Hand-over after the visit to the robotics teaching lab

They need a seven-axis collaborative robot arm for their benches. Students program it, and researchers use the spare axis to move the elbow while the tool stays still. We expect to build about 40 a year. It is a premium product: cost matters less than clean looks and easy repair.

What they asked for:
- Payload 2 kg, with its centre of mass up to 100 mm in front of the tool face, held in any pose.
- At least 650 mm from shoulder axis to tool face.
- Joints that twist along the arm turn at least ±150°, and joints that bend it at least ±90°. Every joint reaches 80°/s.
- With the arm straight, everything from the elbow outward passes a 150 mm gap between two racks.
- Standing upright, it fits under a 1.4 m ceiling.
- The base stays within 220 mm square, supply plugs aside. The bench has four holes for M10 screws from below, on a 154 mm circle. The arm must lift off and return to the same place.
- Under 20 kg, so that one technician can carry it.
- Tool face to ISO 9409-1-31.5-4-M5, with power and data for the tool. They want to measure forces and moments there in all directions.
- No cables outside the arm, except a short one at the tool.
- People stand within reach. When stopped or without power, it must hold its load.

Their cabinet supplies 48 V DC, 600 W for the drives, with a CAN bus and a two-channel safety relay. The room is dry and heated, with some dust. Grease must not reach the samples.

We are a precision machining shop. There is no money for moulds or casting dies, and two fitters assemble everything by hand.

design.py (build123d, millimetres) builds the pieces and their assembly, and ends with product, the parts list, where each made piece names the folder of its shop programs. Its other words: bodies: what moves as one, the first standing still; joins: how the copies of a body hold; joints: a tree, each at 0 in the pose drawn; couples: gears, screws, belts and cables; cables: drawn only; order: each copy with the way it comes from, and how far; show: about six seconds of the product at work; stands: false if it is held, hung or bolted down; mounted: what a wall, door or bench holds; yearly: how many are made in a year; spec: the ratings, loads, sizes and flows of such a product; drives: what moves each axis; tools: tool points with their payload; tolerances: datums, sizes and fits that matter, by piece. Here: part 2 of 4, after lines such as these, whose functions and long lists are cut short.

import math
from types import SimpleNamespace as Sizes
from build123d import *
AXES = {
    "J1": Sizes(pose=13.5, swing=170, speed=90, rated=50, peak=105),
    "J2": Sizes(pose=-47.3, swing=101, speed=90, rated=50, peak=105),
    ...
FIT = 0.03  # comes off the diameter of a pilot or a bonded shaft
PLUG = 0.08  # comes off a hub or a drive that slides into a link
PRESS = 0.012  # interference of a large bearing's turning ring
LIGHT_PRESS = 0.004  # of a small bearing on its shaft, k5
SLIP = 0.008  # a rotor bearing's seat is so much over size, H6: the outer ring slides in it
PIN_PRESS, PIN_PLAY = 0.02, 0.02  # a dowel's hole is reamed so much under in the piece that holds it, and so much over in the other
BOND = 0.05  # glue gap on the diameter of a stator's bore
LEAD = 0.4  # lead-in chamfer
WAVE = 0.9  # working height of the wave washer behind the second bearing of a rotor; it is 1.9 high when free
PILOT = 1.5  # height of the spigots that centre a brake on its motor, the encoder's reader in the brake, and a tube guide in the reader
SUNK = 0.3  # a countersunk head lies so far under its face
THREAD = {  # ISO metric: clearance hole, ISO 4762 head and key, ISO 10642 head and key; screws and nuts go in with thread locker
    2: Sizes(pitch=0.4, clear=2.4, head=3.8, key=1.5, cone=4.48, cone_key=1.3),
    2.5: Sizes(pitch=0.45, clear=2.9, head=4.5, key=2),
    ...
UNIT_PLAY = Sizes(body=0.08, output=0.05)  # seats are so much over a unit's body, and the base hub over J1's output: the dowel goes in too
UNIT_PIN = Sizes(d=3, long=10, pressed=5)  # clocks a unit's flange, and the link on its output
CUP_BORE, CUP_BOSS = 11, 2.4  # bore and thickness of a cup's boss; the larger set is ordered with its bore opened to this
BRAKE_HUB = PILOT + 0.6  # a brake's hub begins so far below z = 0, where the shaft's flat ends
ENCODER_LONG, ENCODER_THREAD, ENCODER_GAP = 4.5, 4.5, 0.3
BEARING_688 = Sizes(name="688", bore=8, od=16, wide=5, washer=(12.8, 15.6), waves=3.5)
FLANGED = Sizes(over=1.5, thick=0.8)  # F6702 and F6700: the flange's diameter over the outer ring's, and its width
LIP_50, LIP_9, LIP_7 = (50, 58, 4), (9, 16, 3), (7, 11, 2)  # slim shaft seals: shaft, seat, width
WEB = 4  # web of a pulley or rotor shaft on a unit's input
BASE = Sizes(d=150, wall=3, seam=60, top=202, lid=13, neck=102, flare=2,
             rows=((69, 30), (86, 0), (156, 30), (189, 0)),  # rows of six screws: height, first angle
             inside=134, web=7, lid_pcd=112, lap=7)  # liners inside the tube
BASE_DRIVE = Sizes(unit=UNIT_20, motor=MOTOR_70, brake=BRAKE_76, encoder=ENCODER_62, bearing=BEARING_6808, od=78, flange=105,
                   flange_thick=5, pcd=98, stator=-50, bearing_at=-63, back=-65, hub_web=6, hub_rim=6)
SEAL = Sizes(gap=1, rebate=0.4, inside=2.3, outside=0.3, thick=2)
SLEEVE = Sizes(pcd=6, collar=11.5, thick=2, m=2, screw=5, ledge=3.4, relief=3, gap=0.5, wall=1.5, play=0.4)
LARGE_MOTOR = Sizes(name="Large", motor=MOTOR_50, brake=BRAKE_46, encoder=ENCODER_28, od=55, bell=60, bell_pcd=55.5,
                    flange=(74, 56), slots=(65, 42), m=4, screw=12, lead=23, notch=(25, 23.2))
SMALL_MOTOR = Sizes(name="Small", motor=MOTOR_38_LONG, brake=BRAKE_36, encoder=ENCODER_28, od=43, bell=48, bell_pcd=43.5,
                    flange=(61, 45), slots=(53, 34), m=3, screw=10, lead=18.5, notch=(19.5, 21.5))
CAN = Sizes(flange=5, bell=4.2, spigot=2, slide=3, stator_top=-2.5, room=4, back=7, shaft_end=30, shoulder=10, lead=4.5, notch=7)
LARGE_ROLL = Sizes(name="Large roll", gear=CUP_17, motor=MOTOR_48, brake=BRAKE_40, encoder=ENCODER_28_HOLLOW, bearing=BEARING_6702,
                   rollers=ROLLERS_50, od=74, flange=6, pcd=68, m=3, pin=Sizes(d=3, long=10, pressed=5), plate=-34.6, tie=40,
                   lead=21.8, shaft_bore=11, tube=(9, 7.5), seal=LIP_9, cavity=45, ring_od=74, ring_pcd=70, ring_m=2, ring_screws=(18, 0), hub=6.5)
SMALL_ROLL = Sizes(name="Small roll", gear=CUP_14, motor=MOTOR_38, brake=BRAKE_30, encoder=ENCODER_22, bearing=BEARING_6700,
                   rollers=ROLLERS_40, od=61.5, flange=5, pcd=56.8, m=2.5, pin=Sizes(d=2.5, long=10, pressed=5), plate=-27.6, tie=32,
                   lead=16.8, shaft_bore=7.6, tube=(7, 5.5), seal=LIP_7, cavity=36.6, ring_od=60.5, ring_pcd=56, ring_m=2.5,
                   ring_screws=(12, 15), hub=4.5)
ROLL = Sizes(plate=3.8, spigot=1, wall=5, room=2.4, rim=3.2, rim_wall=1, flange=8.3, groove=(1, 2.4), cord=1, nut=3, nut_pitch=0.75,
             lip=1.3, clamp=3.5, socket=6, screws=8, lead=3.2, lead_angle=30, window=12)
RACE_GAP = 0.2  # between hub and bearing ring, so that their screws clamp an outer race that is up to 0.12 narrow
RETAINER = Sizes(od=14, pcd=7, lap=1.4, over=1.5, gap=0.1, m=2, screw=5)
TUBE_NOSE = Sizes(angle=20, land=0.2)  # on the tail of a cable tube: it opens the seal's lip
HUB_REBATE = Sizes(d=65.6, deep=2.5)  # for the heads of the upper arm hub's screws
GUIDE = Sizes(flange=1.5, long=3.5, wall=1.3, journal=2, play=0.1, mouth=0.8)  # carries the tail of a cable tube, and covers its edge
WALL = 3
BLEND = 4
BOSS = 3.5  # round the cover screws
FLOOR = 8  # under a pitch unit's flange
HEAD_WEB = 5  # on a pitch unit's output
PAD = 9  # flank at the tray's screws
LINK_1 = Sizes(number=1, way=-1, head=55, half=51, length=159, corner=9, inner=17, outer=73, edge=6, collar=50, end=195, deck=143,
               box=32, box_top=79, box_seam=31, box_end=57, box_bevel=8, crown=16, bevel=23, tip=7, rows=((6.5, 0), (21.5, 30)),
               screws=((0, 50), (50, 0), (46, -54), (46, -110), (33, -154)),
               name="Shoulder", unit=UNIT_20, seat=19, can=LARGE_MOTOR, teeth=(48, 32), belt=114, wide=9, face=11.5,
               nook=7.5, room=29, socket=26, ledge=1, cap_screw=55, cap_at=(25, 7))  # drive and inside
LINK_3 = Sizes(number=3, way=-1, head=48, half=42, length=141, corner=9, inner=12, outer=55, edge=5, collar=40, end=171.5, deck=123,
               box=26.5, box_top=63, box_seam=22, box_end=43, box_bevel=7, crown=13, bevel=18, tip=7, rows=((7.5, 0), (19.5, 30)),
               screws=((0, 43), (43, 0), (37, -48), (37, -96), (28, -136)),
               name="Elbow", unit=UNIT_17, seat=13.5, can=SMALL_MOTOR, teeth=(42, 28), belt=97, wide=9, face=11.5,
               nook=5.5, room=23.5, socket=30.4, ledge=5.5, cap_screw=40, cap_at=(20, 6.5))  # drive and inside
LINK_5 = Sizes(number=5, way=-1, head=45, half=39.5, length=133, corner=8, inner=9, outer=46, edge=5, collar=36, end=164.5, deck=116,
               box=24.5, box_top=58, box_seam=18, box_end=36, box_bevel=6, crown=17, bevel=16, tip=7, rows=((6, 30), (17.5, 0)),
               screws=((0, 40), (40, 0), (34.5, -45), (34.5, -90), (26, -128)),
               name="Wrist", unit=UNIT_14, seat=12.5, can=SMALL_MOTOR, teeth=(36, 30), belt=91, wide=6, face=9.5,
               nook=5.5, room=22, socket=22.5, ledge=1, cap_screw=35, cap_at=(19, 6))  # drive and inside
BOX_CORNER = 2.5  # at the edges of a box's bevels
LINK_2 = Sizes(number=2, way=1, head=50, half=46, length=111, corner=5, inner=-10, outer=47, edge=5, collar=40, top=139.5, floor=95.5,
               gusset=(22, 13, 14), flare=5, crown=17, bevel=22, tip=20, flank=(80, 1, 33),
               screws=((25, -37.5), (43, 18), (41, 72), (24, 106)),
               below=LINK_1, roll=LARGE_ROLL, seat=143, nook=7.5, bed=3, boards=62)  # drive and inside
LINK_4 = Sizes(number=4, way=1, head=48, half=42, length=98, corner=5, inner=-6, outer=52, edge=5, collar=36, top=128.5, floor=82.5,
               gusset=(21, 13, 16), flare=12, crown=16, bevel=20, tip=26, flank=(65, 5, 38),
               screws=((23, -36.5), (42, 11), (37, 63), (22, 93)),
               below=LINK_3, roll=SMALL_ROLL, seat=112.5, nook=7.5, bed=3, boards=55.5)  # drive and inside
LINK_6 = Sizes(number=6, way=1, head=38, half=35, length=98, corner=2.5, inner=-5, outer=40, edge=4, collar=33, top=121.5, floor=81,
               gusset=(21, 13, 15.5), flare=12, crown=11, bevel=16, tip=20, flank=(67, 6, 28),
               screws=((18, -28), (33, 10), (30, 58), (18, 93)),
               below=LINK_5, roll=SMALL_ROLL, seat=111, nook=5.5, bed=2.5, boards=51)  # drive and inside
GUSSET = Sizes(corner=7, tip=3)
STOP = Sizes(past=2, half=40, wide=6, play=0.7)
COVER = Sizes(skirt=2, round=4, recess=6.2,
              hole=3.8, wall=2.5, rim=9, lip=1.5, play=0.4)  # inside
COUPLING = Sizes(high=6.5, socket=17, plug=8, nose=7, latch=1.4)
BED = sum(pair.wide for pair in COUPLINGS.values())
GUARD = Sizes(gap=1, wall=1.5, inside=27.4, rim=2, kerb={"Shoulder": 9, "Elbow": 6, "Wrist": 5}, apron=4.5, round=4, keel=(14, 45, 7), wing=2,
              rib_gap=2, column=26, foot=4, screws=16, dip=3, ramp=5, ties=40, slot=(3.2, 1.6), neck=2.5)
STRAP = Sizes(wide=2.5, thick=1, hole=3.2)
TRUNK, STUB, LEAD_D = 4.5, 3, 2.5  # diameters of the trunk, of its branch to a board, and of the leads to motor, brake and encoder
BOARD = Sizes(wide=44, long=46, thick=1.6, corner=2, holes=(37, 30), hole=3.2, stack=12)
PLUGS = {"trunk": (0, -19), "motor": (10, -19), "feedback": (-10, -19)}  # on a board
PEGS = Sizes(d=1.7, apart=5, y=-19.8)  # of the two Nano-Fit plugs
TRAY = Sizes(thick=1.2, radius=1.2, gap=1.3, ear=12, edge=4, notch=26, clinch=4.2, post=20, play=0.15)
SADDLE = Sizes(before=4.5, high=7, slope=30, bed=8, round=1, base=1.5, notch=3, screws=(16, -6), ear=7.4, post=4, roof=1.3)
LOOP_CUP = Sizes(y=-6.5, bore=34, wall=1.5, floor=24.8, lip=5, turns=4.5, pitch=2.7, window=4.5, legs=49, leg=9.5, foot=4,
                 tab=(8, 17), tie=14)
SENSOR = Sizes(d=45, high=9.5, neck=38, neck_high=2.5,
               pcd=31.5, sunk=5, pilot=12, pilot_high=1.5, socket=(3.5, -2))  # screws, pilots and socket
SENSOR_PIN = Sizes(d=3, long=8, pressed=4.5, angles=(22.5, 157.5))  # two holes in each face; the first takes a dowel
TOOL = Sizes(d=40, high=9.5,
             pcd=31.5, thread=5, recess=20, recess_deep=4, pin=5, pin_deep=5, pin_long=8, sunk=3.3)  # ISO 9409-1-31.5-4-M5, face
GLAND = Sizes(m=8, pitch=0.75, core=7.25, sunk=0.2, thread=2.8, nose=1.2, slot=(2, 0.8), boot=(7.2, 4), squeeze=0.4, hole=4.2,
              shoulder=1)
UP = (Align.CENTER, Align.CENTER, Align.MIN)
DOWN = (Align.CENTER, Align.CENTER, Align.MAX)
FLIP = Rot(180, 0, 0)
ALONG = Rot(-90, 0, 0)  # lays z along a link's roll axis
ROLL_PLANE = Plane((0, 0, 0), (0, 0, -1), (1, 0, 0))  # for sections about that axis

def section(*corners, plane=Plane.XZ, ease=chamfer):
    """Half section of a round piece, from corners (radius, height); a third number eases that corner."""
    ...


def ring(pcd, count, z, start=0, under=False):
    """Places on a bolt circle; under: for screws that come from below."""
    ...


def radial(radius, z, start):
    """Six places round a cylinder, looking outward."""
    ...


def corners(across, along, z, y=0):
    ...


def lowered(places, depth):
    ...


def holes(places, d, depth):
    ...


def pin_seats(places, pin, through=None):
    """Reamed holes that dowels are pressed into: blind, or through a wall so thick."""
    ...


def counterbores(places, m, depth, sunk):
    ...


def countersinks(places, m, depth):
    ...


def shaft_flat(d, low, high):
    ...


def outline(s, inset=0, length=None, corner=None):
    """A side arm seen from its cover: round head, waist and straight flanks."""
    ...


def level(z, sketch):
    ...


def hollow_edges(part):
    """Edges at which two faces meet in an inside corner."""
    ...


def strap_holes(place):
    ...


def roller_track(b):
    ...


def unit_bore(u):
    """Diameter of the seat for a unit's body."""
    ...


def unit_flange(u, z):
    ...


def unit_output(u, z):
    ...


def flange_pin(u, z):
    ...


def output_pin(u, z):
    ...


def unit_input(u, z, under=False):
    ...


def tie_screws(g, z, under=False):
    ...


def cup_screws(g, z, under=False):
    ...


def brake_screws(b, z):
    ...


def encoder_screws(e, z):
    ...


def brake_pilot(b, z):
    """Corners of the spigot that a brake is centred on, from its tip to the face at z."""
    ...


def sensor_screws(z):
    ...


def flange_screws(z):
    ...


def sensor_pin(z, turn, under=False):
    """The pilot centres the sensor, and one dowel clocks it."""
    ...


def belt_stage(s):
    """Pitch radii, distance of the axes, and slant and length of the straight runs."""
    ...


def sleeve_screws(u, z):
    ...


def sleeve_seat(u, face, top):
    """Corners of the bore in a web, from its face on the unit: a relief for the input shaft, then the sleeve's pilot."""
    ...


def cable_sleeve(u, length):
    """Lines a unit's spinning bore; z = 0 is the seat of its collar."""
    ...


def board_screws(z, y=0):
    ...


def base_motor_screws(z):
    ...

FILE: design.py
def make_base_motor_housing():
    d = BASE_DRIVE
    body, stator, seat, flange = (d.unit.body + BOND) / 2, (d.motor.od + BOND) / 2, (d.bearing.od + SLIP) / 2, -BASE.web - d.flange_thick
    step, floor = -d.unit.depth - 1.5, d.bearing_at + d.bearing.wide + 1
    with BuildPart() as housing:
        revolve(section((seat, d.back - PILOT, LEAD), *brake_pilot(d.brake, d.back), (d.od / 2, d.back, LEAD), (d.od / 2, flange),
                        (d.flange / 2, flange, LEAD), (d.flange / 2, -BASE.web, LEAD), (body, -BASE.web, LEAD), (body, step), (stator, step, LEAD),
                        (stator, d.stator), (stator - 1.5, d.stator), (stator - 1.5, floor), (seat, floor, LEAD)), Axis.Z)
        holes(base_motor_screws(flange), THREAD[4].clear, d.flange_thick)
        holes(brake_screws(d.brake, d.back), d.brake.m, d.brake.grip + 1)
        holes(radial(d.od / 2, d.stator + d.motor.stack + 4, 0)[:1], 6.5, 6)  # for the stator's lead
    return housing.part


def base_tail():
    return BASE_DRIVE.back - BASE_DRIVE.brake.long - ENCODER_LONG


def make_base_rotor_shaft():
    d, u = BASE_DRIVE, BASE_DRIVE.unit
    journal, slip, rotor, collar = (d.bearing.bore + PRESS) / 2, (d.bearing.bore - FIT) / 2, (d.motor.bore - FIT) / 2, d.motor.bore / 2 + 2
    top, shoulder = u.low + WEB, d.bearing_at + d.bearing.wide
    with BuildPart() as shaft:
        revolve(section((u.in_d / 2, base_tail(), LEAD), (slip, base_tail(), LEAD), (slip, d.bearing_at - 1),
                        (journal, d.bearing_at - 1), (journal, shoulder), (rotor, shoulder, 0.3), (rotor, d.stator + d.motor.stack),
                        (collar, d.stator + d.motor.stack), (collar, top, LEAD), (u.in_d / 2, top, LEAD), (u.in_d / 2, u.low), (u.bore / 2, u.low),
                        (u.bore / 2, u.low - WEB), (u.in_d / 2, u.low - WEB)), Axis.Z)
        holes(unit_input(u, u.low), THREAD[3].clear, WEB)
        shaft_flat(d.bearing.bore, base_tail(), d.back - BRAKE_HUB)
    return shaft.part


def collar_rows(s, radius, end):
    """Radial screws of a collar whose end lies at this height."""
    return [place for height, start in s.rows for place in radial(radius, end + height, start)]


def make_base_hub():
    d, u = BASE_DRIVE, BASE_DRIVE.unit
    end, outside, pilot = BASE.lid + SEAL.gap, LINK_1.collar - WALL - PLUG / 2, (u.out_d + UNIT_PLAY.output) / 2
    inside, top, web = outside - d.hub_rim, end + LINK_1.socket, u.out + d.hub_web
    with BuildPart() as hub:
        revolve(section((pilot, u.out), (pilot, u.out - 0.7), (inside, u.out - 0.7), (inside, end + 1), (outside, end + 1, LEAD),
                        (outside, top, 0.8), (inside, top, LEAD), (inside, web), *sleeve_seat(u, u.out, web)[::-1]), Axis.Z)
        holes(unit_output(u, web), THREAD[u.out_m].clear, d.hub_web)
        holes(output_pin(u, web), UNIT_PIN.d + PIN_PLAY, d.hub_web)
        holes(sleeve_screws(u, web), SLEEVE.m, SLEEVE.ledge)
        holes(collar_rows(LINK_1, outside, end), 3, d.hub_rim + 0.5)
    return hub.part


def base_sleeve_length():
    return BASE_DRIVE.unit.out + BASE_DRIVE.hub_web - base_tail() + 1


def make_base_sleeve():
    return cable_sleeve(BASE_DRIVE.unit, base_sleeve_length())


# ================================================================== pitch motors
def can_levels(c):
    stator = CAN.stator_top - c.motor.stack
    wall = stator - CAN.room
    back = wall - CAN.back
    return Sizes(stator=stator, wall=wall, rear_bearing=wall - BEARING_688.wide, back=back, front_bearing=CAN.flange - CAN.spigot,
                 top=CAN.flange + CAN.bell, tail=back - c.brake.long - ENCODER_LONG)


def bell_screws(c, z):
    return ring(c.bell_pcd, 6, z)


def flange_lead(c):
    """Where the lead of brake and encoder comes up."""
    return Pos(c.lead, -c.lead, CAN.flange)


def can_housing(c):
    z, stator, seat = can_levels(c), (c.motor.od + BOND) / 2, (BEARING_688.od + SLIP) / 2
    with BuildPart() as housing:
        with BuildSketch():
            RectangleRounded(*c.flange, 4)
            with Locations(*corners(*c.slots, 0)):
                SlotCenterToCenter(CAN.slide, THREAD[c.m].clear, rotation=90, mode=Mode.SUBTRACT)
            with Locations(*[(side * c.notch[0], c.notch[1] + CAN.notch) for side in (1, -1)]):  # the way to the cap's screws
                SlotCenterToCenter(2 * CAN.notch, CAN.notch, rotation=90, mode=Mode.SUBTRACT)
        extrude(amount=CAN.flange)
        revolve(section((0, z.back - PILOT), *brake_pilot(c.brake, z.back), (c.od / 2, z.back, LEAD), (c.od / 2, 0), (0, 0)), Axis.Z)
        revolve(section((0, CAN.flange), (stator + LEAD, CAN.flange), (stator, CAN.flange - LEAD), (stator, z.stator), (stator - 1.5, z.stator),
                        (stator - 1.5, z.wall), (seat + LEAD, z.wall), (seat, z.wall - LEAD), (seat, z.rear_bearing - WAVE),
                        (seat - 1.5, z.rear_bearing - WAVE), (seat - 1.5, z.back - PILOT), (0, z.back - PILOT)), Axis.Z, mode=Mode.SUBTRACT)
        holes(bell_screws(c, CAN.flange), 2.5, CAN.flange - 0.5)
        holes(brake_screws(c.brake, z.back), c.brake.m, CAN.back)
        holes([flange_lead(c)], CAN.lead, CAN.flange)
    return housing.part


def bell_lead(c):
    return Rot(0, 0, -90) * Pos(c.motor.od / 2 - 3.5, 0, can_levels(c).top)


def can_bell(c):
    z, spigot, seat = can_levels(c), (c.motor.od + BOND - FIT) / 2, (BEARING_688.od + SLIP) / 2
    lip = z.front_bearing + BEARING_688.wide
    with BuildPart() as bell:
        revolve(section((seat, z.front_bearing, LEAD), (spigot, z.front_bearing, LEAD), (spigot, CAN.flange), (c.bell / 2, CAN.flange),
                        (c.bell / 2, z.top, 0.3), (seat - 1.5, z.top), (seat - 1.5, lip), (seat, lip)), Axis.Z)
        holes(bell_screws(c, z.top), THREAD[2.5].clear, CAN.bell)
        holes([bell_lead(c)], CAN.lead, CAN.bell + CAN.spigot)
    return bell.part


def can_shaft(c):
    z, journal, rotor = can_levels(c), (BEARING_688.bore + LIGHT_PRESS) / 2, (c.motor.bore - FIT) / 2
    slip, shoulder = (BEARING_688.bore - FIT) / 2, CAN.shoulder / 2
    with BuildPart() as shaft:
        revolve(section((0, z.tail), (slip, z.tail, LEAD), (slip, z.rear_bearing - 1), (journal, z.rear_bearing - 1), (journal, z.wall),
                        (shoulder, z.wall), (shoulder, z.stator), (rotor, z.stator, LEAD), (rotor, CAN.stator_top), (rotor + 1, CAN.stator_top),
                        (rotor + 1, 0, 0.3), (shoulder, 0), (shoulder, z.front_bearing), (journal, z.front_bearing), (journal, z.top),
                        (slip, z.top), (slip, CAN.shaft_end, LEAD), (0, CAN.shaft_end)), Axis.Z)
        shaft_flat(BEARING_688.bore, z.tail, z.back - BRAKE_HUB)
        shaft_flat(BEARING_688.bore, z.top + 1, CAN.shaft_end)
    return shaft.part


def make_large_motor_housing():
    return can_housing(LARGE_MOTOR)


def make_small_motor_housing():
    return can_housing(SMALL_MOTOR)


def make_large_end_bell():
    return can_bell(LARGE_MOTOR)


def make_small_end_bell():
    return can_bell(SMALL_MOTOR)


def make_large_motor_shaft():
    return can_shaft(LARGE_MOTOR)


def make_small_motor_shaft():
    return can_shaft(SMALL_MOTOR)


# ================================================================== roll drives
def roll_levels(r):
    wall = -r.gear.width - ROLL.wall
    nut = r.gear.cup - 0.5 - ROLL.nut
    return Sizes(upper_bearing=wall, stator_top=wall - ROLL.room, stator=wall - ROLL.room - r.motor.stack, plate_top=r.plate + ROLL.plate,
                 lower_bearing=r.plate + WAVE, tail=r.plate - r.brake.long - ENCODER_LONG, nut=nut, rollers=nut - r.rollers.wide,
                 hub_top=r.gear.cup + r.hub, clamp=r.gear.cup - CUP_BOSS - ROLL.clamp, mount=-r.gear.width - r.flange,
                 end=r.plate + ROLL.plate - ROLL.spigot, tube_seal=ROLL.rim + 0.3, ring_top=r.gear.cup - RACE_GAP,
                 recess=wall + r.bearing.wide - FLANGED.thick, retainer_top=wall + r.bearing.wide + RETAINER.over)


def roll_body(r):
    return r.gear.od + 2 * ROLL.rim_wall


def mount_screws(r, z):
    """They draw a roll drive's flange onto a shoulder in its link."""
    return ring(r.pcd, ROLL.screws, z, 180 / ROLL.screws)


def mount_pin(r, z):
    return ring(r.pcd, 1, z, -90)


def lead_place(radius, z, side=1):
    """Where a roll drive's leads leave it: side 1 the stator's, -1 that of brake and encoder."""
    return Rot(0, 0, side * (90 - ROLL.lead_angle) - 90) * Pos(radius, 0, z)


def ring_screws(r, z):
    count, start = r.ring_screws
    return ring(r.ring_pcd, count, z, start)


def retainer_screws(r, z):
    return ring(r.bearing.od + RETAINER.pcd, 3, z, 30)


def roll_housing(r):
    """The flange of the rotor's locating bearing lies on the floor of a recess, under the retainer."""
    z, g = roll_levels(r), r.gear
    flange, body, pilot, stator = (r.od - PLUG) / 2, roll_body(r) / 2, g.od / 2, (r.motor.od + BOND) / 2
    seat, recess = (r.bearing.od + SLIP) / 2, (r.bearing.od + RETAINER.od) / 2
    with BuildPart() as housing:
        revolve(section((body, z.end, LEAD), (body, z.mount), (flange, z.mount, 0.3), (flange, -g.width, 0.3), (body, -g.width),
                        (body, ROLL.rim), (pilot, ROLL.rim, LEAD), (pilot, -g.width), (recess, -g.width, 0.3), (recess, z.recess),
                        (seat, z.recess, 0.15), (seat, z.upper_bearing), (stator - 1.5, z.upper_bearing), (stator - 1.5, z.stator_top),
                        (stator, z.stator_top), (stator, z.end, 0.2)), Axis.Z)
        holes(retainer_screws(r, z.recess), RETAINER.m, z.recess - z.upper_bearing)
        holes(tie_screws(g, -g.width), THREAD[3].clear, -g.width - z.end)
        holes(mount_screws(r, -g.width), THREAD[r.m].clear, r.flange)
        holes(mount_pin(r, -g.width), r.pin.d + PIN_PLAY, r.flange)
    return housing.part


def bearing_retainer(r):
    """It stands clear of the recess's floor, so that the outer ring is clamped, and takes the wave generator's thrust both ways."""
    z, b = roll_levels(r), r.bearing
    outside, bore, room = (b.od + RETAINER.od - PLUG) / 2, (b.od - RETAINER.lap) / 2, (b.od + FLANGED.over) / 2 + 0.25
    low, face = z.recess + RETAINER.gap, z.recess + FLANGED.thick
    with BuildPart() as retainer:
        revolve(section((room, low), (outside, low, 0.3), (outside, z.retainer_top), (bore, z.retainer_top), (bore, face), (room, face)), Axis.Z)
        countersinks(retainer_screws(r, z.retainer_top), RETAINER.m, z.retainer_top - low)
    return retainer.part


def roll_plate(r):
    """Piloted in the stator's bore; it centres the brake. Its bearing floats, on a wave washer that stands on a lip."""
    z, outside, seat, spigot = roll_levels(r), roll_body(r) / 2, (r.bearing.od + SLIP) / 2, (r.motor.od + BOND - FIT) / 2
    boss, lip = z.lower_bearing + r.bearing.wide, r.bearing.washer[0] / 2 - 0.2
    with BuildPart() as plate:
        revolve(section((lip, r.plate - PILOT), *brake_pilot(r.brake, r.plate), (outside, r.plate), (outside, z.end), (spigot, z.end),
                        (spigot, z.plate_top, 0.2), (seat + 2, z.plate_top), (seat + 2, boss), (seat, boss, 0.3), (seat, r.plate),
                        (lip, r.plate)), Axis.Z)
        countersinks(tie_screws(r.gear, r.plate, under=True), 3, ROLL.plate)
        holes(brake_screws(r.brake, r.plate), r.brake.m, ROLL.plate)
        holes([lead_place(r.lead, z.plate_top)], ROLL.lead, ROLL.plate)
    return plate.part


def roll_shaft(r):
    z, journal, rotor, bore = roll_levels(r), (r.bearing.bore + LIGHT_PRESS) / 2, (r.motor.bore - FIT) / 2, r.shaft_bore / 2
    slip, shoulder = (r.bearing.bore - FIT) / 2, r.bearing.bore / 2 + 0.7
    end, low, high = z.tail + PILOT + 0.5, z.lower_bearing + r.bearing.wide, z.upper_bearing + r.bearing.wide
    with BuildPart() as shaft:
        revolve(section((bore, end), (slip, end, 0.3), (slip, r.plate), (journal, r.plate), (journal, low), (shoulder, low),
                        (shoulder, z.stator), (rotor, z.stator), (rotor, z.stator_top), (rotor + 1, z.stator_top),
                        (rotor + 1, z.upper_bearing - 0.8), (shoulder, z.upper_bearing - 0.8), (shoulder, z.upper_bearing),
                        (journal, z.upper_bearing), (journal, high), (slip, high), (slip, ROLL.rim, 0.3), (bore, ROLL.rim, 0.3)), Axis.Z)
        shaft_flat(r.bearing.bore, end, r.plate - BRAKE_HUB)
        shaft_flat(r.bearing.bore, high, ROLL.rim)
    return shaft.part


def gear_housing(r):
    z, outside, nose, shoulder = roll_levels(r), (r.gear.od - FIT) / 2, r.rollers.bore / 2, roller_track(r.rollers) - 0.6
    (low, high), root, relief = ROLL.groove, r.gear.od / 2 - 0.8 * ROLL.cord, z.nut - 1.2
    with BuildPart() as housing:
        revolve(section((r.cavity / 2, 0), (outside, 0, 0.3), (outside, low), (root, low), (root, high), (outside, high),
                        (outside, ROLL.flange, 0.5), (shoulder, ROLL.flange), (shoulder, z.rollers), (nose, z.rollers), (nose, relief),
                        (nose - 0.55, relief), (nose - 0.55, z.nut), (nose, z.nut), (nose, z.nut + ROLL.nut, LEAD),
                        (r.cavity / 2, z.nut + ROLL.nut, 0.3)), Axis.Z)
        holes(tie_screws(r.gear, 0, under=True), 3, r.tie + r.plate + SUNK + 0.8)
    return housing.part


def ring_nut(r):
    bore, outside = r.rollers.bore / 2, roller_track(r.rollers) - 0.35
    with BuildPart() as nut:
        revolve(section((bore, 0), (outside, 0), (outside, ROLL.nut, 0.3), (bore, ROLL.nut)), Axis.Z)
        with Locations(*ring(bore + outside, 4, ROLL.nut)):  # slots for the socket
            Box(6, 3.5, 0.8, align=DOWN, mode=Mode.SUBTRACT)
    return nut.part


def upper_arm_end():
    """Where link 3's collar ends on the large roll drive."""
    return LINK_2.top + SEAL.gap - LINK_2.seat


def forearm_end():
    return LINK_4.top + SEAL.gap - LINK_4.seat


def make_large_roll_bearing_ring():
    r, z = LARGE_ROLL, roll_levels(LARGE_ROLL)
    outside, seat, lip, skirt = (r.ring_od - PLUG) / 2, (r.rollers.od - PRESS) / 2, roller_track(r.rollers) + 1.5, roll_body(r) / 2 + 0.5
    with BuildPart() as bearing_ring:
        revolve(section((skirt, 0.5), (outside, 0.5, LEAD), (outside, z.ring_top, 0.3), (seat, z.ring_top, 0.3), (seat, z.rollers),
                        (lip, z.rollers), (lip, ROLL.flange - 0.8), (skirt, ROLL.flange - 0.8)), Axis.Z)
        holes(ring_screws(r, z.ring_top), r.ring_m, 4.8)
        holes(collar_rows(LINK_3, outside, upper_arm_end()), 3, outside - skirt + 0.5)
    return bearing_ring.part


def output_seal():
    """Where the small roll drive's outer seal begins; it runs on the gear housing."""
    return roll_levels(SMALL_ROLL).rollers - ROLL.lip - LIP_50[2]


def make_small_roll_bearing_ring():
    r, z = SMALL_ROLL, roll_levels(SMALL_ROLL)
    outside, seat, lip, seal, low = r.ring_od / 2, (r.rollers.od - PRESS) / 2, roller_track(r.rollers) + 0.7, LIP_50[1] / 2, output_seal() - 0.4
    with BuildPart() as bearing_ring:
        revolve(section((lip, z.rollers - ROLL.lip), (seal, z.rollers - ROLL.lip), (seal, low, LEAD), (outside, low, 0.3),
                        (outside, z.ring_top), (seat, z.ring_top, 0.3), (seat, z.rollers), (lip, z.rollers)), Axis.Z)
        holes(ring_screws(r, z.ring_top), r.ring_m, 4.5)
    return bearing_ring.part


def output_hub(r, outside, top):
    """Joins the cup to the bearing ring: its spigot clamps the outer race, and its flange stays clear. Above the web it may have a rim."""
    z, g = roll_levels(r), r.gear
    spigot, inside, bore = (r.rollers.od - FIT) / 2, roller_track(r.rollers) + 0.6, r.tube[0] / 2
    mouth = 1  # eased for the cables, which pass here in their braid
    rim = [(r.ring_pcd / 2 - 3, top, LEAD), (r.ring_pcd / 2 - 3, z.hub_top)] if top > z.hub_top else []
    with BuildPart() as hub:
        revolve(section((CUP_BORE / 2, g.cup, 0.3), (inside, g.cup), (inside, z.nut), (spigot, z.nut, 0.3), (spigot, g.cup), (outside, g.cup),
                        (outside, top, 0.3), *rim, (bore, z.hub_top, mouth), (bore, g.cup + 2), (CUP_BORE / 2, g.cup + 2)), Axis.Z)
        holes(ring_screws(r, top), THREAD[r.ring_m].clear, top - g.cup)
        holes(cup_screws(g, z.hub_top), g.m, r.hub)
    return hub.part


def make_upper_arm_hub():
    outside, top, (inside, deep) = LARGE_ROLL.ring_od / 2 - 0.1, roll_levels(LARGE_ROLL).hub_top, (HUB_REBATE.d / 2, HUB_REBATE.deep)
    with BuildPart() as hub:
        add(output_hub(LARGE_ROLL, outside, top))
        revolve(section((inside, top - deep), (outside + 1, top - deep), (outside + 1, top), (inside, top)), Axis.Z, mode=Mode.SUBTRACT)
    return hub.part


def make_forearm_hub():
    outside = LINK_5.collar - WALL - PLUG / 2
    with BuildPart() as hub:
        add(output_hub(SMALL_ROLL, outside, forearm_end() + LINK_5.socket))
        holes(collar_rows(LINK_5, outside, forearm_end()), 3, 6.1)
    return hub.part


def make_tool_adapter():
    r, top = SMALL_ROLL, roll_levels(SMALL_ROLL).hub_top
    bore, pilot, tip = r.tube[0] / 2, (SENSOR.pilot - FIT) / 2, top + SENSOR.pilot_high
    with BuildPart() as adapter:
        add(output_hub(r, r.ring_od / 2, top))
        revolve(section((bore, top - 2), (pilot, top - 2), (pilot, tip, 0.3), (bore, tip, 0.8)), Axis.Z)
        holes(sensor_screws(top), 2.5, r.hub)
        pin_seats(sensor_pin(top, 180), SENSOR_PIN, r.hub)  # the sensor stands half a turn round
    return adapter.part


def clamp_ring(r):
    z, g = roll_levels(r), r.gear
    socket, bore, pilot, top = (r.tube[0] + BOND) / 2, r.tube[1] / 2, (CUP_BORE - FIT) / 2, g.cup + 1.5
    with BuildPart() as clamp:
        revolve(section((socket, z.clamp, 0.3), (g.boss / 2, z.clamp, 0.3), (g.boss / 2, z.clamp + ROLL.clamp, LEAD), (pilot, z.clamp + ROLL.clamp),
                        (pilot, top, 0.3), (bore, top, 0.4), (bore, z.clamp + ROLL.socket), (socket, z.clamp + ROLL.socket)), Axis.Z)
        holes(cup_screws(g, z.clamp + ROLL.clamp), THREAD[g.m].clear, ROLL.clamp)
    return clamp.part


def cable_tube(r):
    """Keeps the cables off the rotor: bonded into the clamp ring, led through its seal by its own nose, and carried by the guide at its tail."""
    z, outside, bore = roll_levels(r), r.tube[0] / 2, r.tube[1] / 2
    end, top, tip = z.tail - GUIDE.journal, z.clamp + ROLL.socket, bore + TUBE_NOSE.land
    nose = (outside - tip) / math.tan(math.radians(TUBE_NOSE.angle))
    with BuildPart() as tube:
        revolve(section((bore, end), (tip, end), (outside, end + nose), (outside, top), (bore, top)), Axis.Z)
    return tube.part


def tube_guide(r):
    """z = 0 lies on the encoder's back; its spigot centres it in the reader's bore."""
    journal, mouth, boss, floor = (r.tube[0] + GUIDE.play) / 2, (r.tube[1] - GUIDE.play) / 2, r.tube[0] / 2 + GUIDE.wall, -GUIDE.journal - 0.4
    outside, spigot = r.encoder.od / 2, (r.encoder.ring - PLUG) / 2 + ENCODER_GAP
    with BuildPart() as guide:
        revolve(section((mouth, -GUIDE.long, GUIDE.mouth), (boss, -GUIDE.long), (boss, -GUIDE.flange), (outside, -GUIDE.flange), (outside, 0),
                        (spigot, 0), (spigot, PILOT, 0.3), (journal, PILOT, LEAD), (journal, floor), (mouth, floor)), Axis.Z)
        holes(encoder_screws(r.encoder, -GUIDE.flange), THREAD[2].clear, GUIDE.flange)
    return guide.part


def make_large_roll_tube_guide():
    return tube_guide(LARGE_ROLL)


def make_small_roll_tube_guide():
    return tube_guide(SMALL_ROLL)


def make_large_roll_housing():
    return roll_housing(LARGE_ROLL)


def make_small_roll_housing():
    return roll_housing(SMALL_ROLL)


def make_large_roll_bearing_retainer():
    return bearing_retainer(LARGE_ROLL)


def make_small_roll_bearing_retainer():
    return bearing_retainer(SMALL_ROLL)


def make_large_roll_end_plate():
    return roll_plate(LARGE_ROLL)


def make_small_roll_end_plate():
    return roll_plate(SMALL_ROLL)

def make_large_roll_shaft():
    return roll_shaft(LARGE_ROLL)


def make_small_roll_shaft():
    return roll_shaft(SMALL_ROLL)


def make_large_roll_gear_housing():
    return gear_housing(LARGE_ROLL)


def make_small_roll_gear_housing():
    return gear_housing(SMALL_ROLL)


def make_large_roll_ring_nut():
    return ring_nut(LARGE_ROLL)


def make_small_roll_ring_nut():
    return ring_nut(SMALL_ROLL)


def make_large_roll_clamp_ring():
    return clamp_ring(LARGE_ROLL)


def make_small_roll_clamp_ring():
    return clamp_ring(SMALL_ROLL)


def make_large_roll_cable_tube():
    return cable_tube(LARGE_ROLL)


def make_small_roll_cable_tube():
    return cable_tube(SMALL_ROLL)


def tool_threads():
    return ring(TOOL.pcd, 4, TOOL.high, 45)


def tool_pin():
    return Pos(-TOOL.pcd / 2, 0, TOOL.high)


def gland_levels():
    """Heights in the tool flange: the recess's floor, the end of the nut's nose, the boot's seat and the pilot's tip."""
    floor = TOOL.high - TOOL.recess_deep
    nut = floor - GLAND.sunk - GLAND.thread - GLAND.nose
    seat = nut + GLAND.squeeze - GLAND.boot[1]
    return Sizes(floor=floor, nut=nut, seat=seat, tip=seat - GLAND.shoulder)


def make_tool_flange():
    z, hole, pilot = gland_levels(), GLAND.hole / 2, (SENSOR.pilot - FIT) / 2
    with BuildPart() as flange:
        revolve(section((hole, z.tip, 0.3), (pilot, z.tip, 0.3), (pilot, 0), (TOOL.d / 2, 0, 0.3), (TOOL.d / 2, TOOL.high, 0.6),
                        (TOOL.recess / 2, TOOL.high, LEAD), (TOOL.recess / 2, z.floor), (GLAND.m / 2, z.floor), (GLAND.m / 2, z.nut),
                        (GLAND.core / 2, z.nut), (GLAND.core / 2, z.seat), (hole, z.seat)), Axis.Z)
        pin_seats(sensor_pin(0, 180, under=True), SENSOR_PIN)
        holes(tool_threads(), TOOL.thread, TOOL.high)
        holes([tool_pin()], TOOL.pin, TOOL.pin_deep)
        counterbores(flange_screws(TOOL.high), 3, TOOL.high, TOOL.sunk)
    return flange.part


def make_gland_nut():
    """z = 0 is the end of its nose."""
    bore, nose, top, (wide, deep) = GLAND.hole / 2, GLAND.core / 2 - 0.15, GLAND.nose + GLAND.thread, GLAND.slot
    with BuildPart() as nut:
        revolve(section((bore, 0), (nose, 0), (nose, GLAND.nose - 0.5), (GLAND.m / 2, GLAND.nose), (GLAND.m / 2, top),
                        (bore, top, LEAD)), Axis.Z)
        with Locations((0, 0, top)):  # slot for a forked key
            Box(GLAND.m, wide, deep, align=DOWN, mode=Mode.SUBTRACT)
    return nut.part


# ================================================================== links, covers and caps
def cover_screws(s, z):
    return [Pos(side * x, y, z) for x, y in s.screws for side in ((1, -1) if x else (1,))]


def cap_screws(s, z):
    return [Pos(side * s.cap_at[0], -s.box_top - s.cap_at[1], z) for side in (1, -1)]


def cap_screw_seat(s):
    return s.cap_screw - s.box_seam - 3.6


def motor_screws(s, z):
    return corners(*s.can.slots, z, -belt_stage(s).apart)


def unit_seat(s):
    return Pos(0, 0, s.seat) * FLIP


def guard_middle(s):
    """y of the guard's column: inside the belt, midway between reducer and motor."""
    return -round((s.unit.body / 2 + belt_stage(s).apart - s.can.flange[1] / 2) / 2)


def guard_deck(s):
    """The guard's floor clears the heads of the screws in the reducer's pulley."""
    return s.seat - s.unit.low + WEB + 3 + GUARD.gap + GUARD.wall


def guard_end(s):
    """y of the apron's outside, beyond the motor's pulley."""
    return -round(belt_stage(s).apart + belt_stage(s).second + GUARD.apron + GUARD.wall)


def guard_screws(s, z):
    return [Pos(0, guard_middle(s) + side * GUARD.screws / 2, z) for side in (1, -1)]


def guard_ties(s):
    return [Pos(0, guard_middle(s) + side * GUARD.ties / 2, guard_deck(s)) for side in (1, -1)]


def coupling_place(s):
    return Pos(0, guard_middle(s), guard_deck(s) - GUARD.dip)


def flank_screws(s, x):
    y, *heights = s.flank
    return [Pos(side * x, y, z) * Rot(0, side * 90, 0) for side in (1, -1) for z in heights]


def pocket(s, length=None, island=0):
    """What a cutter of the link's inside radius clears between walls, screw bosses and pads."""
    with BuildSketch() as room:
        add(outline(s, WALL + s.nook, length and length - s.nook, 0))
        with Locations(*cover_screws(s, 0)):
            Circle(BOSS + s.nook, mode=Mode.SUBTRACT)
        if s.way > 0:
            with Locations((s.half, s.flank[0]), (-s.half, s.flank[0])):
                RectangleRounded(2 * (PAD + s.nook), TRAY.ear + 4 + 2 * s.nook, s.nook + 1, mode=Mode.SUBTRACT)
        if island:
            Circle(island + s.nook, mode=Mode.SUBTRACT)
        offset(amount=s.nook)
    return room.sketch


def box_outline(s, low):
    with BuildSketch() as box:
        Polygon((-s.box, low), (s.box, low), (s.box, -s.box_top), (-s.box, -s.box_top), align=None)
        chamfer(box.vertices().sort_by(Axis.Y)[-2:], s.box_bevel)
        fillet(box.vertices().sort_by(Axis.Y)[-4:], BOX_CORNER)
    return box.sketch


def motor_room(s):
    """Inside of box and cap: round toward the head, with corners for the leads toward the collar."""
    low, centre = WALL - s.deck, -s.box_top - s.box
    with BuildSketch() as room:
        with BuildLine():
            Polyline((-s.room, centre), (-s.room, low), (s.room, low), (s.room, centre))
            ThreePointArc((s.room, centre), (0, centre + s.room), (-s.room, centre))
        make_face()
        fillet(room.vertices().sort_by(Axis.Y)[:2], s.nook)
    return room.sketch


def stop_arc(s):
    """Half of a hard stop: it stands on the link's inner face, outside the reducer's flange, and meets the arc on the facing link."""
    upper = next(link for link in (LINK_2, LINK_4, LINK_6) if s in (link, link.below))
    lower, swing = upper.below, AXES[f"J{upper.number}"].swing
    half = math.radians(STOP.half if s is upper else 180 - swing - STOP.past - STOP.half)
    inside = lower.unit.od / 2 + STOP.play
    x, y = 2 * s.way * s.head * math.sin(half), 2 * s.way * s.head * math.cos(half)
    with BuildSketch() as arc:
        Circle(inside + STOP.wide)
        Circle(inside, mode=Mode.SUBTRACT)
        Polygon((0, 0), (x, y), (-x, y), align=None, mode=Mode.INTERSECT)
    extrude(level(s.inner + 1, arc.sketch), amount=1 + lower.inner + upper.inner - STOP.play, dir=(0, 0, -1))


def pitch_link(s):
    """Links 1, 3 and 5, which carry a pitch drive."""
    u, floor, bore = s.unit, s.seat + FLOOR, s.collar - WALL
    with BuildPart() as link:
        extrude(level(s.inner, outline(s)), amount=s.outer - s.inner, dir=(0, 0, 1))
        fillet(link.faces().sort_by(Axis.Z)[0].edges(), s.edge)
        revolve(section((0, -s.end), (s.collar, -s.end), (s.collar, -s.deck, 2), (0, -s.deck), plane=ROLL_PLANE, ease=fillet), Axis.Y)
        fillet(hollow_edges(link.part), BLEND)
        extrude(level(-s.box_seam, box_outline(s, -s.deck - 5)), amount=s.box_seam + floor, dir=(0, 0, 1))
        fillet([edge for edge in hollow_edges(link.part) if edge.center().Z > 0.1 - s.box_seam], BLEND)
        # inside; where the collar's bore meets the pocket, the cables pass
        extrude(level(floor, pocket(s)), amount=s.outer, dir=(0, 0, 1), mode=Mode.SUBTRACT)
        extrude(level(floor, motor_room(s)), amount=floor + s.box_seam, dir=(0, 0, -1), mode=Mode.SUBTRACT)
        revolve(section((0, -s.end), (bore + 0.6, -s.end), (bore, 0.6 - s.end), (bore, s.socket - s.end), (bore - s.ledge, s.socket - s.end),
                        (bore - s.ledge, -s.deck - WALL), (0, -s.deck - WALL), plane=ROLL_PLANE), Axis.Y, mode=Mode.SUBTRACT)
        revolve(section((0, s.inner), (u.od / 2 + 0.25, s.inner), (u.od / 2 + 0.25, s.seat), (unit_bore(u) / 2 + LEAD, s.seat),
                        (unit_bore(u) / 2, s.seat + LEAD), (unit_bore(u) / 2, floor), (0, floor)), Axis.Z, mode=Mode.SUBTRACT)
        holes(unit_flange(u, floor), 3, FLOOR)
        holes(motor_screws(s, floor), s.can.m, s.can.screw - CAN.flange + 0.3)
        pin_seats([unit_seat(s) * place for place in flange_pin(u, 0)], UNIT_PIN, FLOOR)
        holes(guard_screws(s, floor), 3, 5)
        counterbores(cap_screws(s, floor), 3, floor + s.box_seam, floor - cap_screw_seat(s))
        holes(cover_screws(s, s.outer), 3, 7)
        countersinks([ALONG * place for place in collar_rows(s, s.collar, -s.end)], 3, WALL + 0.5)
        stop_arc(s)
    return link.part


def head_face(s):
    """Where link 2, 4 or 6 lies on the output of the unit below it."""
    return s.below.unit.out - s.below.seat


def shelf(s):
    return s.roll.od / 2 + WALL


def collar_with_gusset(s):
    """The collar of link 2, 4 or 6, and under it the flat-sided gusset that holds the drive's tail."""
    wide, narrow, high = s.gusset
    with BuildPart() as collar:
        with BuildSketch(Plane.XZ.offset(-s.floor - 1)):
            Rectangle(2 * (wide + (wide - narrow) / high), 2 * (wide + (wide - narrow) / high))
        extrude(amount=high + 1, taper=math.degrees(math.atan2(wide - narrow, high)))
        fillet(collar.edges().group_by(Axis.Y)[1], GUSSET.corner)
        fillet(collar.faces().sort_by(Axis.Y)[0].edges(), GUSSET.tip)
        revolve(section((0, s.floor), (s.collar, s.floor, 3), (s.collar, s.top), (0, s.top), plane=ROLL_PLANE, ease=fillet), Axis.Y)
        fillet(hollow_edges(collar.part), BLEND)
    return collar.part


def drive_place(s):
    return Pos(0, s.seat, 0) * ALONG


def lead_windows(s):
    """Through the collar's floor, wide enough for the plugs of the drive's leads."""
    return [drive_place(s) * lead_place(s.roll.lead - 3, s.top - s.seat, side) for side in (1, -1)]


def guide_room(s):
    """Diameter and depth of the recess for the tube guide's boss."""
    return s.roll.tube[0] + 2 * GUIDE.wall + 0.9, s.top - s.seat - roll_levels(s.roll).tail + GUIDE.long + 0.4


def roll_link(s):
    """Links 2, 4 and 6, which carry a roll drive."""
    u, r, z, face = s.below.unit, s.roll, roll_levels(s.roll), head_face(s)
    neck, far = s.collar - 0.3, 2 * s.head
    top = [Pos(0, s.top, 0) * ALONG]
    with BuildPart() as link:
        extrude(level(s.inner, outline(s, length=s.top, corner=0)), amount=s.outer - s.inner, dir=(0, 0, 1))
        fillet(link.faces().sort_by(Axis.Z)[0].edges().sort_by(Axis.Y)[:-1], s.edge)
        add(collar_with_gusset(s))
        fillet(hollow_edges(link.part), BLEND)
        revolve(section((neck, s.length, s.flare), (far, s.length), (far, s.top + 1), (neck, s.top + 1), plane=ROLL_PLANE, ease=fillet),
                Axis.Y, mode=Mode.SUBTRACT)
        fillet([edge for edge in link.edges() if abs(edge.center().X) > s.half - 0.01 and edge.center().Y > s.length - 0.01], s.corner)
        # inside
        extrude(level(shelf(s), pocket(s)), amount=s.outer, dir=(0, 0, 1), mode=Mode.SUBTRACT)
        extrude(level(face + HEAD_WEB, pocket(s, s.floor)), amount=s.outer, dir=(0, 0, 1), mode=Mode.SUBTRACT)
        extrude(level(s.inner + s.bed, pocket(s, s.floor, u.body / 2 + 4)), amount=s.outer, dir=(0, 0, 1), mode=Mode.SUBTRACT)
        revolve(section((0, s.inner), (u.body / 2 + 0.75, s.inner), (u.body / 2 + 0.75, face - 0.7), (u.out_d / 2, face - 0.7), (u.out_d / 2, face),
                        *sleeve_seat(u, face, face + HEAD_WEB), (0, face + HEAD_WEB)), Axis.Z, mode=Mode.SUBTRACT)
        holes(sleeve_screws(u, face + HEAD_WEB), SLEEVE.m, SLEEVE.ledge)
        holes(unit_output(u, face + HEAD_WEB), THREAD[u.out_m].clear, HEAD_WEB)
        holes(output_pin(u, face + HEAD_WEB), UNIT_PIN.d + PIN_PLAY, HEAD_WEB)
        holes(top, r.od, s.top - s.seat - z.mount)
        holes(top, roll_body(r) + 0.5, s.top - min(s.floor + WALL, s.seat + r.plate - 0.4))
        holes(top, r.brake.od + 0.8, s.top - s.seat - r.plate + r.brake.long + 0.4)
        holes(top, r.encoder.od + 1, s.top - s.seat - z.tail + GUIDE.flange + 0.4)
        holes(top, *guide_room(s))
        holes(lead_windows(s), ROLL.window, s.top - s.floor)
        holes([drive_place(s) * place for place in mount_screws(r, z.mount)], r.m, r.flange + 1)
        pin_seats([drive_place(s) * place for place in mount_pin(r, z.mount)], r.pin)
        if s is not LINK_6:  # seat of the dust ring
            revolve(section((s.collar - SEAL.inside, s.top - SEAL.rebate), (far, s.top - SEAL.rebate), (far, s.top),
                            (s.collar - SEAL.inside, s.top), plane=ROLL_PLANE), Axis.Y, mode=Mode.SUBTRACT)
        else:
            holes(loop_cup_screws(face + HEAD_WEB), 3, HEAD_WEB + 0.7)
        holes(cover_screws(s, s.outer), 3, 7)
        countersinks(flank_screws(s, s.half), 3, PAD)
        stop_arc(s)
    return link.part


def cover(s):
    """z = 0 lies on the link's rim."""
    roof = s.length - s.tip
    with BuildPart() as lid:
        extrude(outline(s), amount=COVER.skirt, dir=(0, 0, 1))
        loft([level(COVER.skirt, outline(s)), level(s.crown, outline(s, s.bevel, roof, COVER.round + 1))], ruled=True)
        fillet(lid.faces().sort_by(Axis.Z)[-1].edges(), COVER.round)
        loft([outline(s, COVER.rim), level(s.crown - COVER.wall, outline(s, s.bevel + 2, min(roof - 3, s.length - COVER.rim), COVER.round))],
             ruled=True, mode=Mode.SUBTRACT)
        with BuildSketch():  # lip between the link's bosses
            add(outline(s, WALL + COVER.play, corner=s.nook))
            add(outline(s, WALL + COVER.play + COVER.lip, corner=s.nook - COVER.lip), mode=Mode.SUBTRACT)
            with Locations(*cover_screws(s, 0)):
                Circle(BOSS + s.nook + 1, mode=Mode.SUBTRACT)
            with Locations((0, s.way * s.length)):  # and short of the corners and pads at its end
                Rectangle(2 * s.head, 2 * (s.length - s.flank[0] + TRAY.ear + s.nook if s.way > 0 else 2 * COVER.rim), mode=Mode.SUBTRACT)
        extrude(amount=-COVER.lip)
        holes(cover_screws(s, s.crown), COVER.hole, s.crown)
        holes(cover_screws(s, s.crown), COVER.recess, s.crown - COVER.skirt)
    return lid.part


def motor_cap(s):
    """Stands where it does on its link."""
    with BuildPart() as cap:
        extrude(level(-s.box_end, box_outline(s, 1 - s.deck)), amount=s.box_end - s.box_seam, dir=(0, 0, 1))
        chamfer(cap.faces().sort_by(Axis.Z)[0].edges(), 1.5)
        extrude(level(2 - s.box_end, motor_room(s)), amount=s.box_end, dir=(0, 0, 1), mode=Mode.SUBTRACT)
        holes(cap_screws(s, -s.box_seam), 4, 5.5)  # for the inserts
    return cap.part


def cable_guard(s):
    """Stands where it does in its link."""
    g, (wide, long, deep), floor = GUARD, GUARD.keel, s.seat + FLOOR
    deck, middle, end = guard_deck(s), guard_middle(s), guard_end(s)
    bed, low = (COUPLING.socket + COUPLING.plug) / 2 + 1, s.seat + s.unit.depth
    with BuildPart() as guard:
        with BuildSketch(Plane.XY.offset(deck - g.wall)) as trough:
            with Locations((0, end)):
                SlotCenterToCenter(-2 * end, g.inside + 2 * g.rim, rotation=90)
        extrude(amount=g.wall + g.kerb[s.name])
        with BuildSketch(Plane.XY.offset(deck)):
            offset(trough.sketch_local, amount=-g.rim, mode=Mode.ADD)
        extrude(amount=g.kerb[s.name], mode=Mode.SUBTRACT)
        split(bisect_by=Plane.XZ.offset(-end - g.round), keep=Keep.BOTTOM)
        with BuildSketch(Plane.YZ):  # apron
            with Locations((end + g.round, deck - g.round)):
                Circle(g.round)
                Circle(g.round - g.wall, mode=Mode.SUBTRACT)
                Rectangle(g.round, g.round, align=Align.MIN, rotation=90, mode=Mode.INTERSECT)
            with Locations((end, low)):
                Rectangle(g.wall, deck - g.round - low, align=Align.MIN)
        extrude(amount=g.inside / 2 + g.rim, both=True)
        with Locations((0, middle, deck)):
            Box(g.inside, long, g.wall, align=DOWN, mode=Mode.SUBTRACT)
            Box(wide, g.column, deck - floor, align=DOWN)
        with BuildSketch(Plane.XZ.offset(-middle)):  # the keel narrows above the belt
            with Locations((0, deck)):
                half = ((wide / 2, -deep), (wide / 2, -g.dip - g.neck), (BED / 2, -g.dip - g.wing), (BED / 2, 0))
                Polygon(*half, *[(-x, z) for x, z in half[::-1]], align=None)
        extrude(amount=long / 2, both=True)
        with BuildSketch(Plane.YZ):  # a rib props the floor as far as the reducer's pulley
            root, tip = middle + long / 2, -round(belt_stage(s).first + g.rib_gap)
            Polygon((root, deck - deep), (tip, deck - g.wall), (root, deck - g.wall), align=None)
        extrude(amount=wide / 2, both=True)
        with BuildSketch(Plane.YZ):  # bed of the couplings
            with Locations((middle, deck)):
                Polygon((-bed, -g.dip), (bed, -g.dip), (bed + g.ramp, 0), (-bed - g.ramp, 0), align=None)
        extrude(amount=BED / 2, both=True, mode=Mode.SUBTRACT)
        with Locations(*lowered([coupling_place(s), *guard_ties(s)], g.neck)):  # for the straps
            Box(BED, *g.slot, align=DOWN, mode=Mode.SUBTRACT)
        holes([Pos(0, 0, deck)], s.unit.bore - 2 * SLEEVE.gap + SLEEVE.play, g.wall)  # steadies the sleeve's tail
        holes(guard_screws(s, deck), COVER.hole, deck - floor)
        holes(guard_screws(s, deck), COVER.recess + 0.5, deck - floor - g.foot)
    return guard.part


def make_shoulder_cable_guard():
    return cable_guard(LINK_1)


def make_elbow_cable_guard():
    return cable_guard(LINK_3)


def make_wrist_cable_guard():
    return cable_guard(LINK_5)


def make_link_1():
    return pitch_link(LINK_1)


def make_link_2():
    return roll_link(LINK_2)


def make_link_3():
    return pitch_link(LINK_3)


def make_link_4():
    return roll_link(LINK_4)


def make_link_5():
    return pitch_link(LINK_5)


def make_link_6():
    return roll_link(LINK_6)


def make_cover_1():
    return cover(LINK_1)


def make_cover_2():
    return cover(LINK_2)


def make_cover_3():
    return cover(LINK_3)


def make_cover_4():
    return cover(LINK_4)


def make_cover_5():
    return cover(LINK_5)


def make_cover_6():
    return cover(LINK_6)


def make_motor_cap_1():
    return motor_cap(LINK_1)


def make_motor_cap_3():
    return motor_cap(LINK_3)


def make_motor_cap_5():
    return motor_cap(LINK_5)


# ================================================================== boards and their trays
def tray_sizes(s):
    under, side = s.inner + s.bed + TRAY.gap, s.half - PAD - TRAY.play
    return Sizes(under=under, side=side, half=side - TRAY.thick - TRAY.radius, near=s.boards - BOARD.holes[1] / 2 - TRAY.edge,
                 far=max(s.boards + BOARD.holes[1] / 2 + TRAY.edge, s.flank[0] + TRAY.ear / 2), top=s.flank[2] + TRAY.ear / 2)


def tube_mouth(s):
    return s.seat + roll_levels(s.roll).tail - GUIDE.long


def has_saddle(s):
    return s.roll is SMALL_ROLL


def saddle_place(s):
    return Pos(0, s.boards - SADDLE.before, tray_sizes(s).under + TRAY.thick)


def saddle_bed():
    """Under the trunk's strap, with y down the slope."""
    return Pos(0, 0, SADDLE.high) * Rot(-SADDLE.slope, 0, 0) * Pos(0, 0, -TRUNK / 2)


def saddle_screws(z):
    apart, y = SADDLE.screws
    return [Pos(side * apart / 2, y, z) for side in (1, -1)]


def saddle_top():
    return SADDLE.post - TRAY.thick + SADDLE.roof


def make_trunk_saddle():
    (_, back, high), (_, front, low) = ((saddle_bed() * Pos(0, side * SADDLE.bed / 2, 0)).position for side in (-1, 1))
    with BuildPart() as saddle:
        with BuildSketch(Plane.YZ) as spine:
            Polygon((back, 0), (front, 0), (front, low), (back, high), align=None)
            fillet(spine.vertices().sort_by(Axis.Y)[-2:], SADDLE.round)
        extrude(amount=TRUNK / 2, both=True)
        with Locations(saddle_bed() * Pos(0, 0, -TRAY.thick)):  # for the strap
            Box(TRUNK, *GUARD.slot, align=DOWN, mode=Mode.SUBTRACT)
        with BuildSketch():
            with Locations((0, SADDLE.screws[1])):
                SlotCenterToCenter(SADDLE.screws[0], SADDLE.ear)
        extrude(amount=SADDLE.base)
        with Locations(*saddle_screws(0)):
            Cylinder(SADDLE.ear / 2, saddle_top(), align=UP)
        holes(saddle_screws(saddle_top()), THREAD[3].clear, saddle_top())
        holes([place * FLIP for place in saddle_screws(0)], TRAY.clinch + 0.4, SADDLE.post - TRAY.thick + 0.1)  # over the tray's standoffs
    return saddle.part


def loop_levels():
    """Radius of the service loop, the heights of its first and last turn, and the top of its cup."""
    c = LOOP_CUP
    first = c.floor + c.wall + LEAD_D / 2
    last = first + c.turns * c.pitch
    return Sizes(radius=(c.bore - LEAD_D) / 2, first=first, last=last, top=last + LEAD_D / 2 + 0.5 + c.wall)


def loop_cup_screws(z):
    return [Pos(0, LOOP_CUP.y, 0) * place for place in ring(LOOP_CUP.legs, 2, z)]


def loop_tie():
    return Pos(-loop_levels().radius, LOOP_CUP.y + LOOP_CUP.tie, LOOP_CUP.floor + LOOP_CUP.wall)


def make_loop_cup():
    """Stands where it does in link 6, on two legs over the cables that leave J6."""
    c, z, web = LOOP_CUP, loop_levels(), head_face(LINK_6) + HEAD_WEB
    inside, outside, floor = c.bore / 2, c.bore / 2 + c.wall, c.floor + c.wall
    with BuildPart() as cup:
        with BuildSketch(Plane.XY.offset(c.floor)):
            with Locations((0, c.y)):
                SlotCenterToCenter(c.legs, c.leg)
            with Locations((-z.radius, c.y)):  # tab for the strap
                RectangleRounded(*c.tab, 1.5, align=(Align.CENTER, Align.MIN))
        extrude(amount=c.wall)
        with Locations(*loop_cup_screws(web)):
            Cylinder(c.leg / 2, floor - web, align=UP)
        revolve(Pos(0, c.y, 0) * section((0, c.floor), (outside, c.floor), (outside, z.top, 1), (outside - c.lip, z.top),
                                         (outside - c.lip, z.top - c.wall), (inside, z.top - c.wall), (inside, floor), (0, floor)),
                Axis((0, c.y, 0), (0, 0, 1)))
        with Locations((-z.radius - 0.5, c.y, floor), (z.radius + 0.5, c.y, z.top - c.wall - c.window)):  # the lead's ways in and out
            Box(c.window + 1, c.tie, c.window, align=(Align.CENTER, Align.MIN, Align.MIN), mode=Mode.SUBTRACT)
        with Locations(*[loop_tie() * Pos(side * (LEAD_D + GUARD.slot[1]) / 2, 0, 0) for side in (1, -1)]):
            Box(*GUARD.slot[::-1], c.wall, align=DOWN, mode=Mode.SUBTRACT)
        holes(loop_cup_screws(floor), COVER.hole, floor - web)
        holes(loop_cup_screws(floor), COVER.recess + 0.5, floor - web - c.foot)
    return cup.part


def tray_notch(s):
    """y at which the notch for the trunk and the drive's tail begins."""
    return saddle_place(s).position.Y + SADDLE.notch if has_saddle(s) else math.floor(tube_mouth(s) - 2)


def tray_tie(s):
    """Where the trunk is strapped down."""
    t = tray_sizes(s)
    return saddle_place(s) * saddle_bed() if has_saddle(s) else Pos(0, min(tray_notch(s), t.far) - TRAY.edge, t.under + TRAY.thick)


def saddle_posts(s):
    return [saddle_place(s) * place for place in saddle_screws(-TRAY.thick)]


def tray_holes(s):
    """Places and diameters: for the boards' standoffs, and for those of the saddle or for the trunk's strap."""
    own = [(place, TRAY.clinch) for place in saddle_posts(s)] if has_saddle(s) else [(place, STRAP.hole) for place in strap_holes(tray_tie(s))]
    return [(place, TRAY.clinch) for place in board_screws(0, s.boards)] + own


def tray_floor(s):
    """The flat between the ears."""
    t = tray_sizes(s)
    with BuildSketch() as floor:
        with Locations((0, t.near)):
            Rectangle(2 * t.half, t.far - t.near, align=(Align.CENTER, Align.MIN))
        with Locations((0, tray_notch(s))):
            Rectangle(TRAY.notch, BOARD.long, align=(Align.CENTER, Align.MIN), mode=Mode.SUBTRACT)
        for place, d in tray_holes(s):
            with Locations((place.position.X, place.position.Y)):
                Circle(d / 2, mode=Mode.SUBTRACT)
    return floor.sketch


def tray(s):
    """Stands where it does in its link."""
    t = tray_sizes(s)
    with BuildPart() as bracket:
        with BuildSketch(Plane.XZ.offset(-s.flank[0])) as ears:
            with Locations((0, t.under)):
                RectangleRounded(2 * t.side, 2 * (t.top - t.under), TRAY.radius + TRAY.thick, align=(Align.CENTER, Align.MIN))
            offset(amount=-TRAY.thick, mode=Mode.SUBTRACT)
            with Locations((0, t.top)):
                Rectangle(2 * t.side, 2 * t.top, align=(Align.CENTER, Align.MIN), mode=Mode.SUBTRACT)
            Rectangle(2 * t.half, 2 * t.top, mode=Mode.SUBTRACT)
        extrude(ears.sketch, amount=TRAY.ear / 2, both=True)
        extrude(level(t.under, tray_floor(s)), amount=TRAY.thick, dir=(0, 0, 1))
        holes(flank_screws(s, t.side), TRAY.clinch, TRAY.thick)
    return bracket.part


def make_tray_2():
    return tray(LINK_2)


def make_tray_4():
    return tray(LINK_4)


def make_tray_6():
    return tray(LINK_6)


def make_servo_board():
    with BuildPart() as board:
        with BuildSketch():
            RectangleRounded(BOARD.wide, BOARD.long, BOARD.corner)
        extrude(amount=BOARD.thick)
        holes(board_screws(BOARD.thick), BOARD.hole, BOARD.thick)
        holes([Pos(PLUGS[name][0] + side * PEGS.apart / 2, PEGS.y, BOARD.thick) for name in ("trunk", "motor") for side in (1, -1)],
              PEGS.d, BOARD.thick)
    return board.part


# ================================================================== where everything stands, and in what order it goes together
PLACES, BODIES, ORDER = {}, {"base": []}, []
JOINS, JOINTS, COUPLES, DRIVES = [], [], [], []
FRAMES = {}  # of each link, by its number


def xyz(place):
    return [round(value, 3) for value in place.position]


def heading(place, side=1):
    return [round(value, 6) for value in (place * Pos(0, 0, side)).position - place.position]


def copy(name, body, place):
    PLACES.setdefault(name, []).append(place)
    BODIES.setdefault(body, []).append(f"{name}-{len(PLACES[name])}")
    return BODIES[body][-1]


def bring(steps, names, frame, side=1, travel=80):
    """One step: the copies come along the frame's z, from above or (side -1) from below."""
    steps.append({"put": names, "from": heading(frame, side), "travel": travel} if steps else {"put": names})


def put(steps, name, body, place, side=1, travel=80):
    bring(steps, [copy(name, body, place)], place, side, travel)
    return BODIES[body][-1]


def put_group(steps, name, inner, frame, side=1, travel=120):
    steps.append({"group": name, "steps": inner})
    steps.append({"put": ["@" + name], "from": heading(frame, side), "travel": travel})


def put_all(steps, name, body, frame, places, travel=60):
    """Screws and the like; those that come the same way share a step."""
    names, ways = [], {}
    for place in places:
        names.append(copy(name, body, frame * place))
        ways.setdefault(tuple(heading(frame * place)), []).append(names[-1])
    steps += [{"put": batch, "from": list(way), "travel": travel} for way, batch in ways.items()]
    return names


def screw_in(steps, body, frame, places, m, length, travel=60):
    put_all(steps, f"Screw M{m}x{length}", body, frame, places, travel)


def sink_in(steps, body, frame, places, m, length):
    put_all(steps, f"Countersunk screw M{m}x{length}", body, frame, lowered(places, SUNK), length + 10)


def pin_in(steps, body, frame, places, pin, piece):
    """Dowels, pressed into this copy."""
    JOINS.extend([dowel, piece, "press"] for dowel in put_all(steps, f"Dowel {pin.d}x{pin.long}", body, frame, lowered(places, pin.pressed)))


def hinge(name, on, moves, frame):
    JOINTS.append({"name": name, "type": "hinge", "on": on, "moves": moves, "at": xyz(frame), "axis": heading(frame)})


def axis(name, on, moves, frame):
    a = AXES[name]
    hinge(name, on, moves, frame)
    JOINTS[-1]["range"] = [round(-a.swing - a.pose, 1), round(a.swing - a.pose, 1)]


def drive(name, stator, rotor):
    a = AXES[name]
    DRIVES.append({"joint": name, "by": [stator, rotor], "rated": a.rated, "peak": a.peak, "speed": a.speed, "brake": True})


def motor_size(m):
    return f"{m.od}x{m.stack}"


def encoder_size(e):
    return f"{e.od}x{e.bore}"
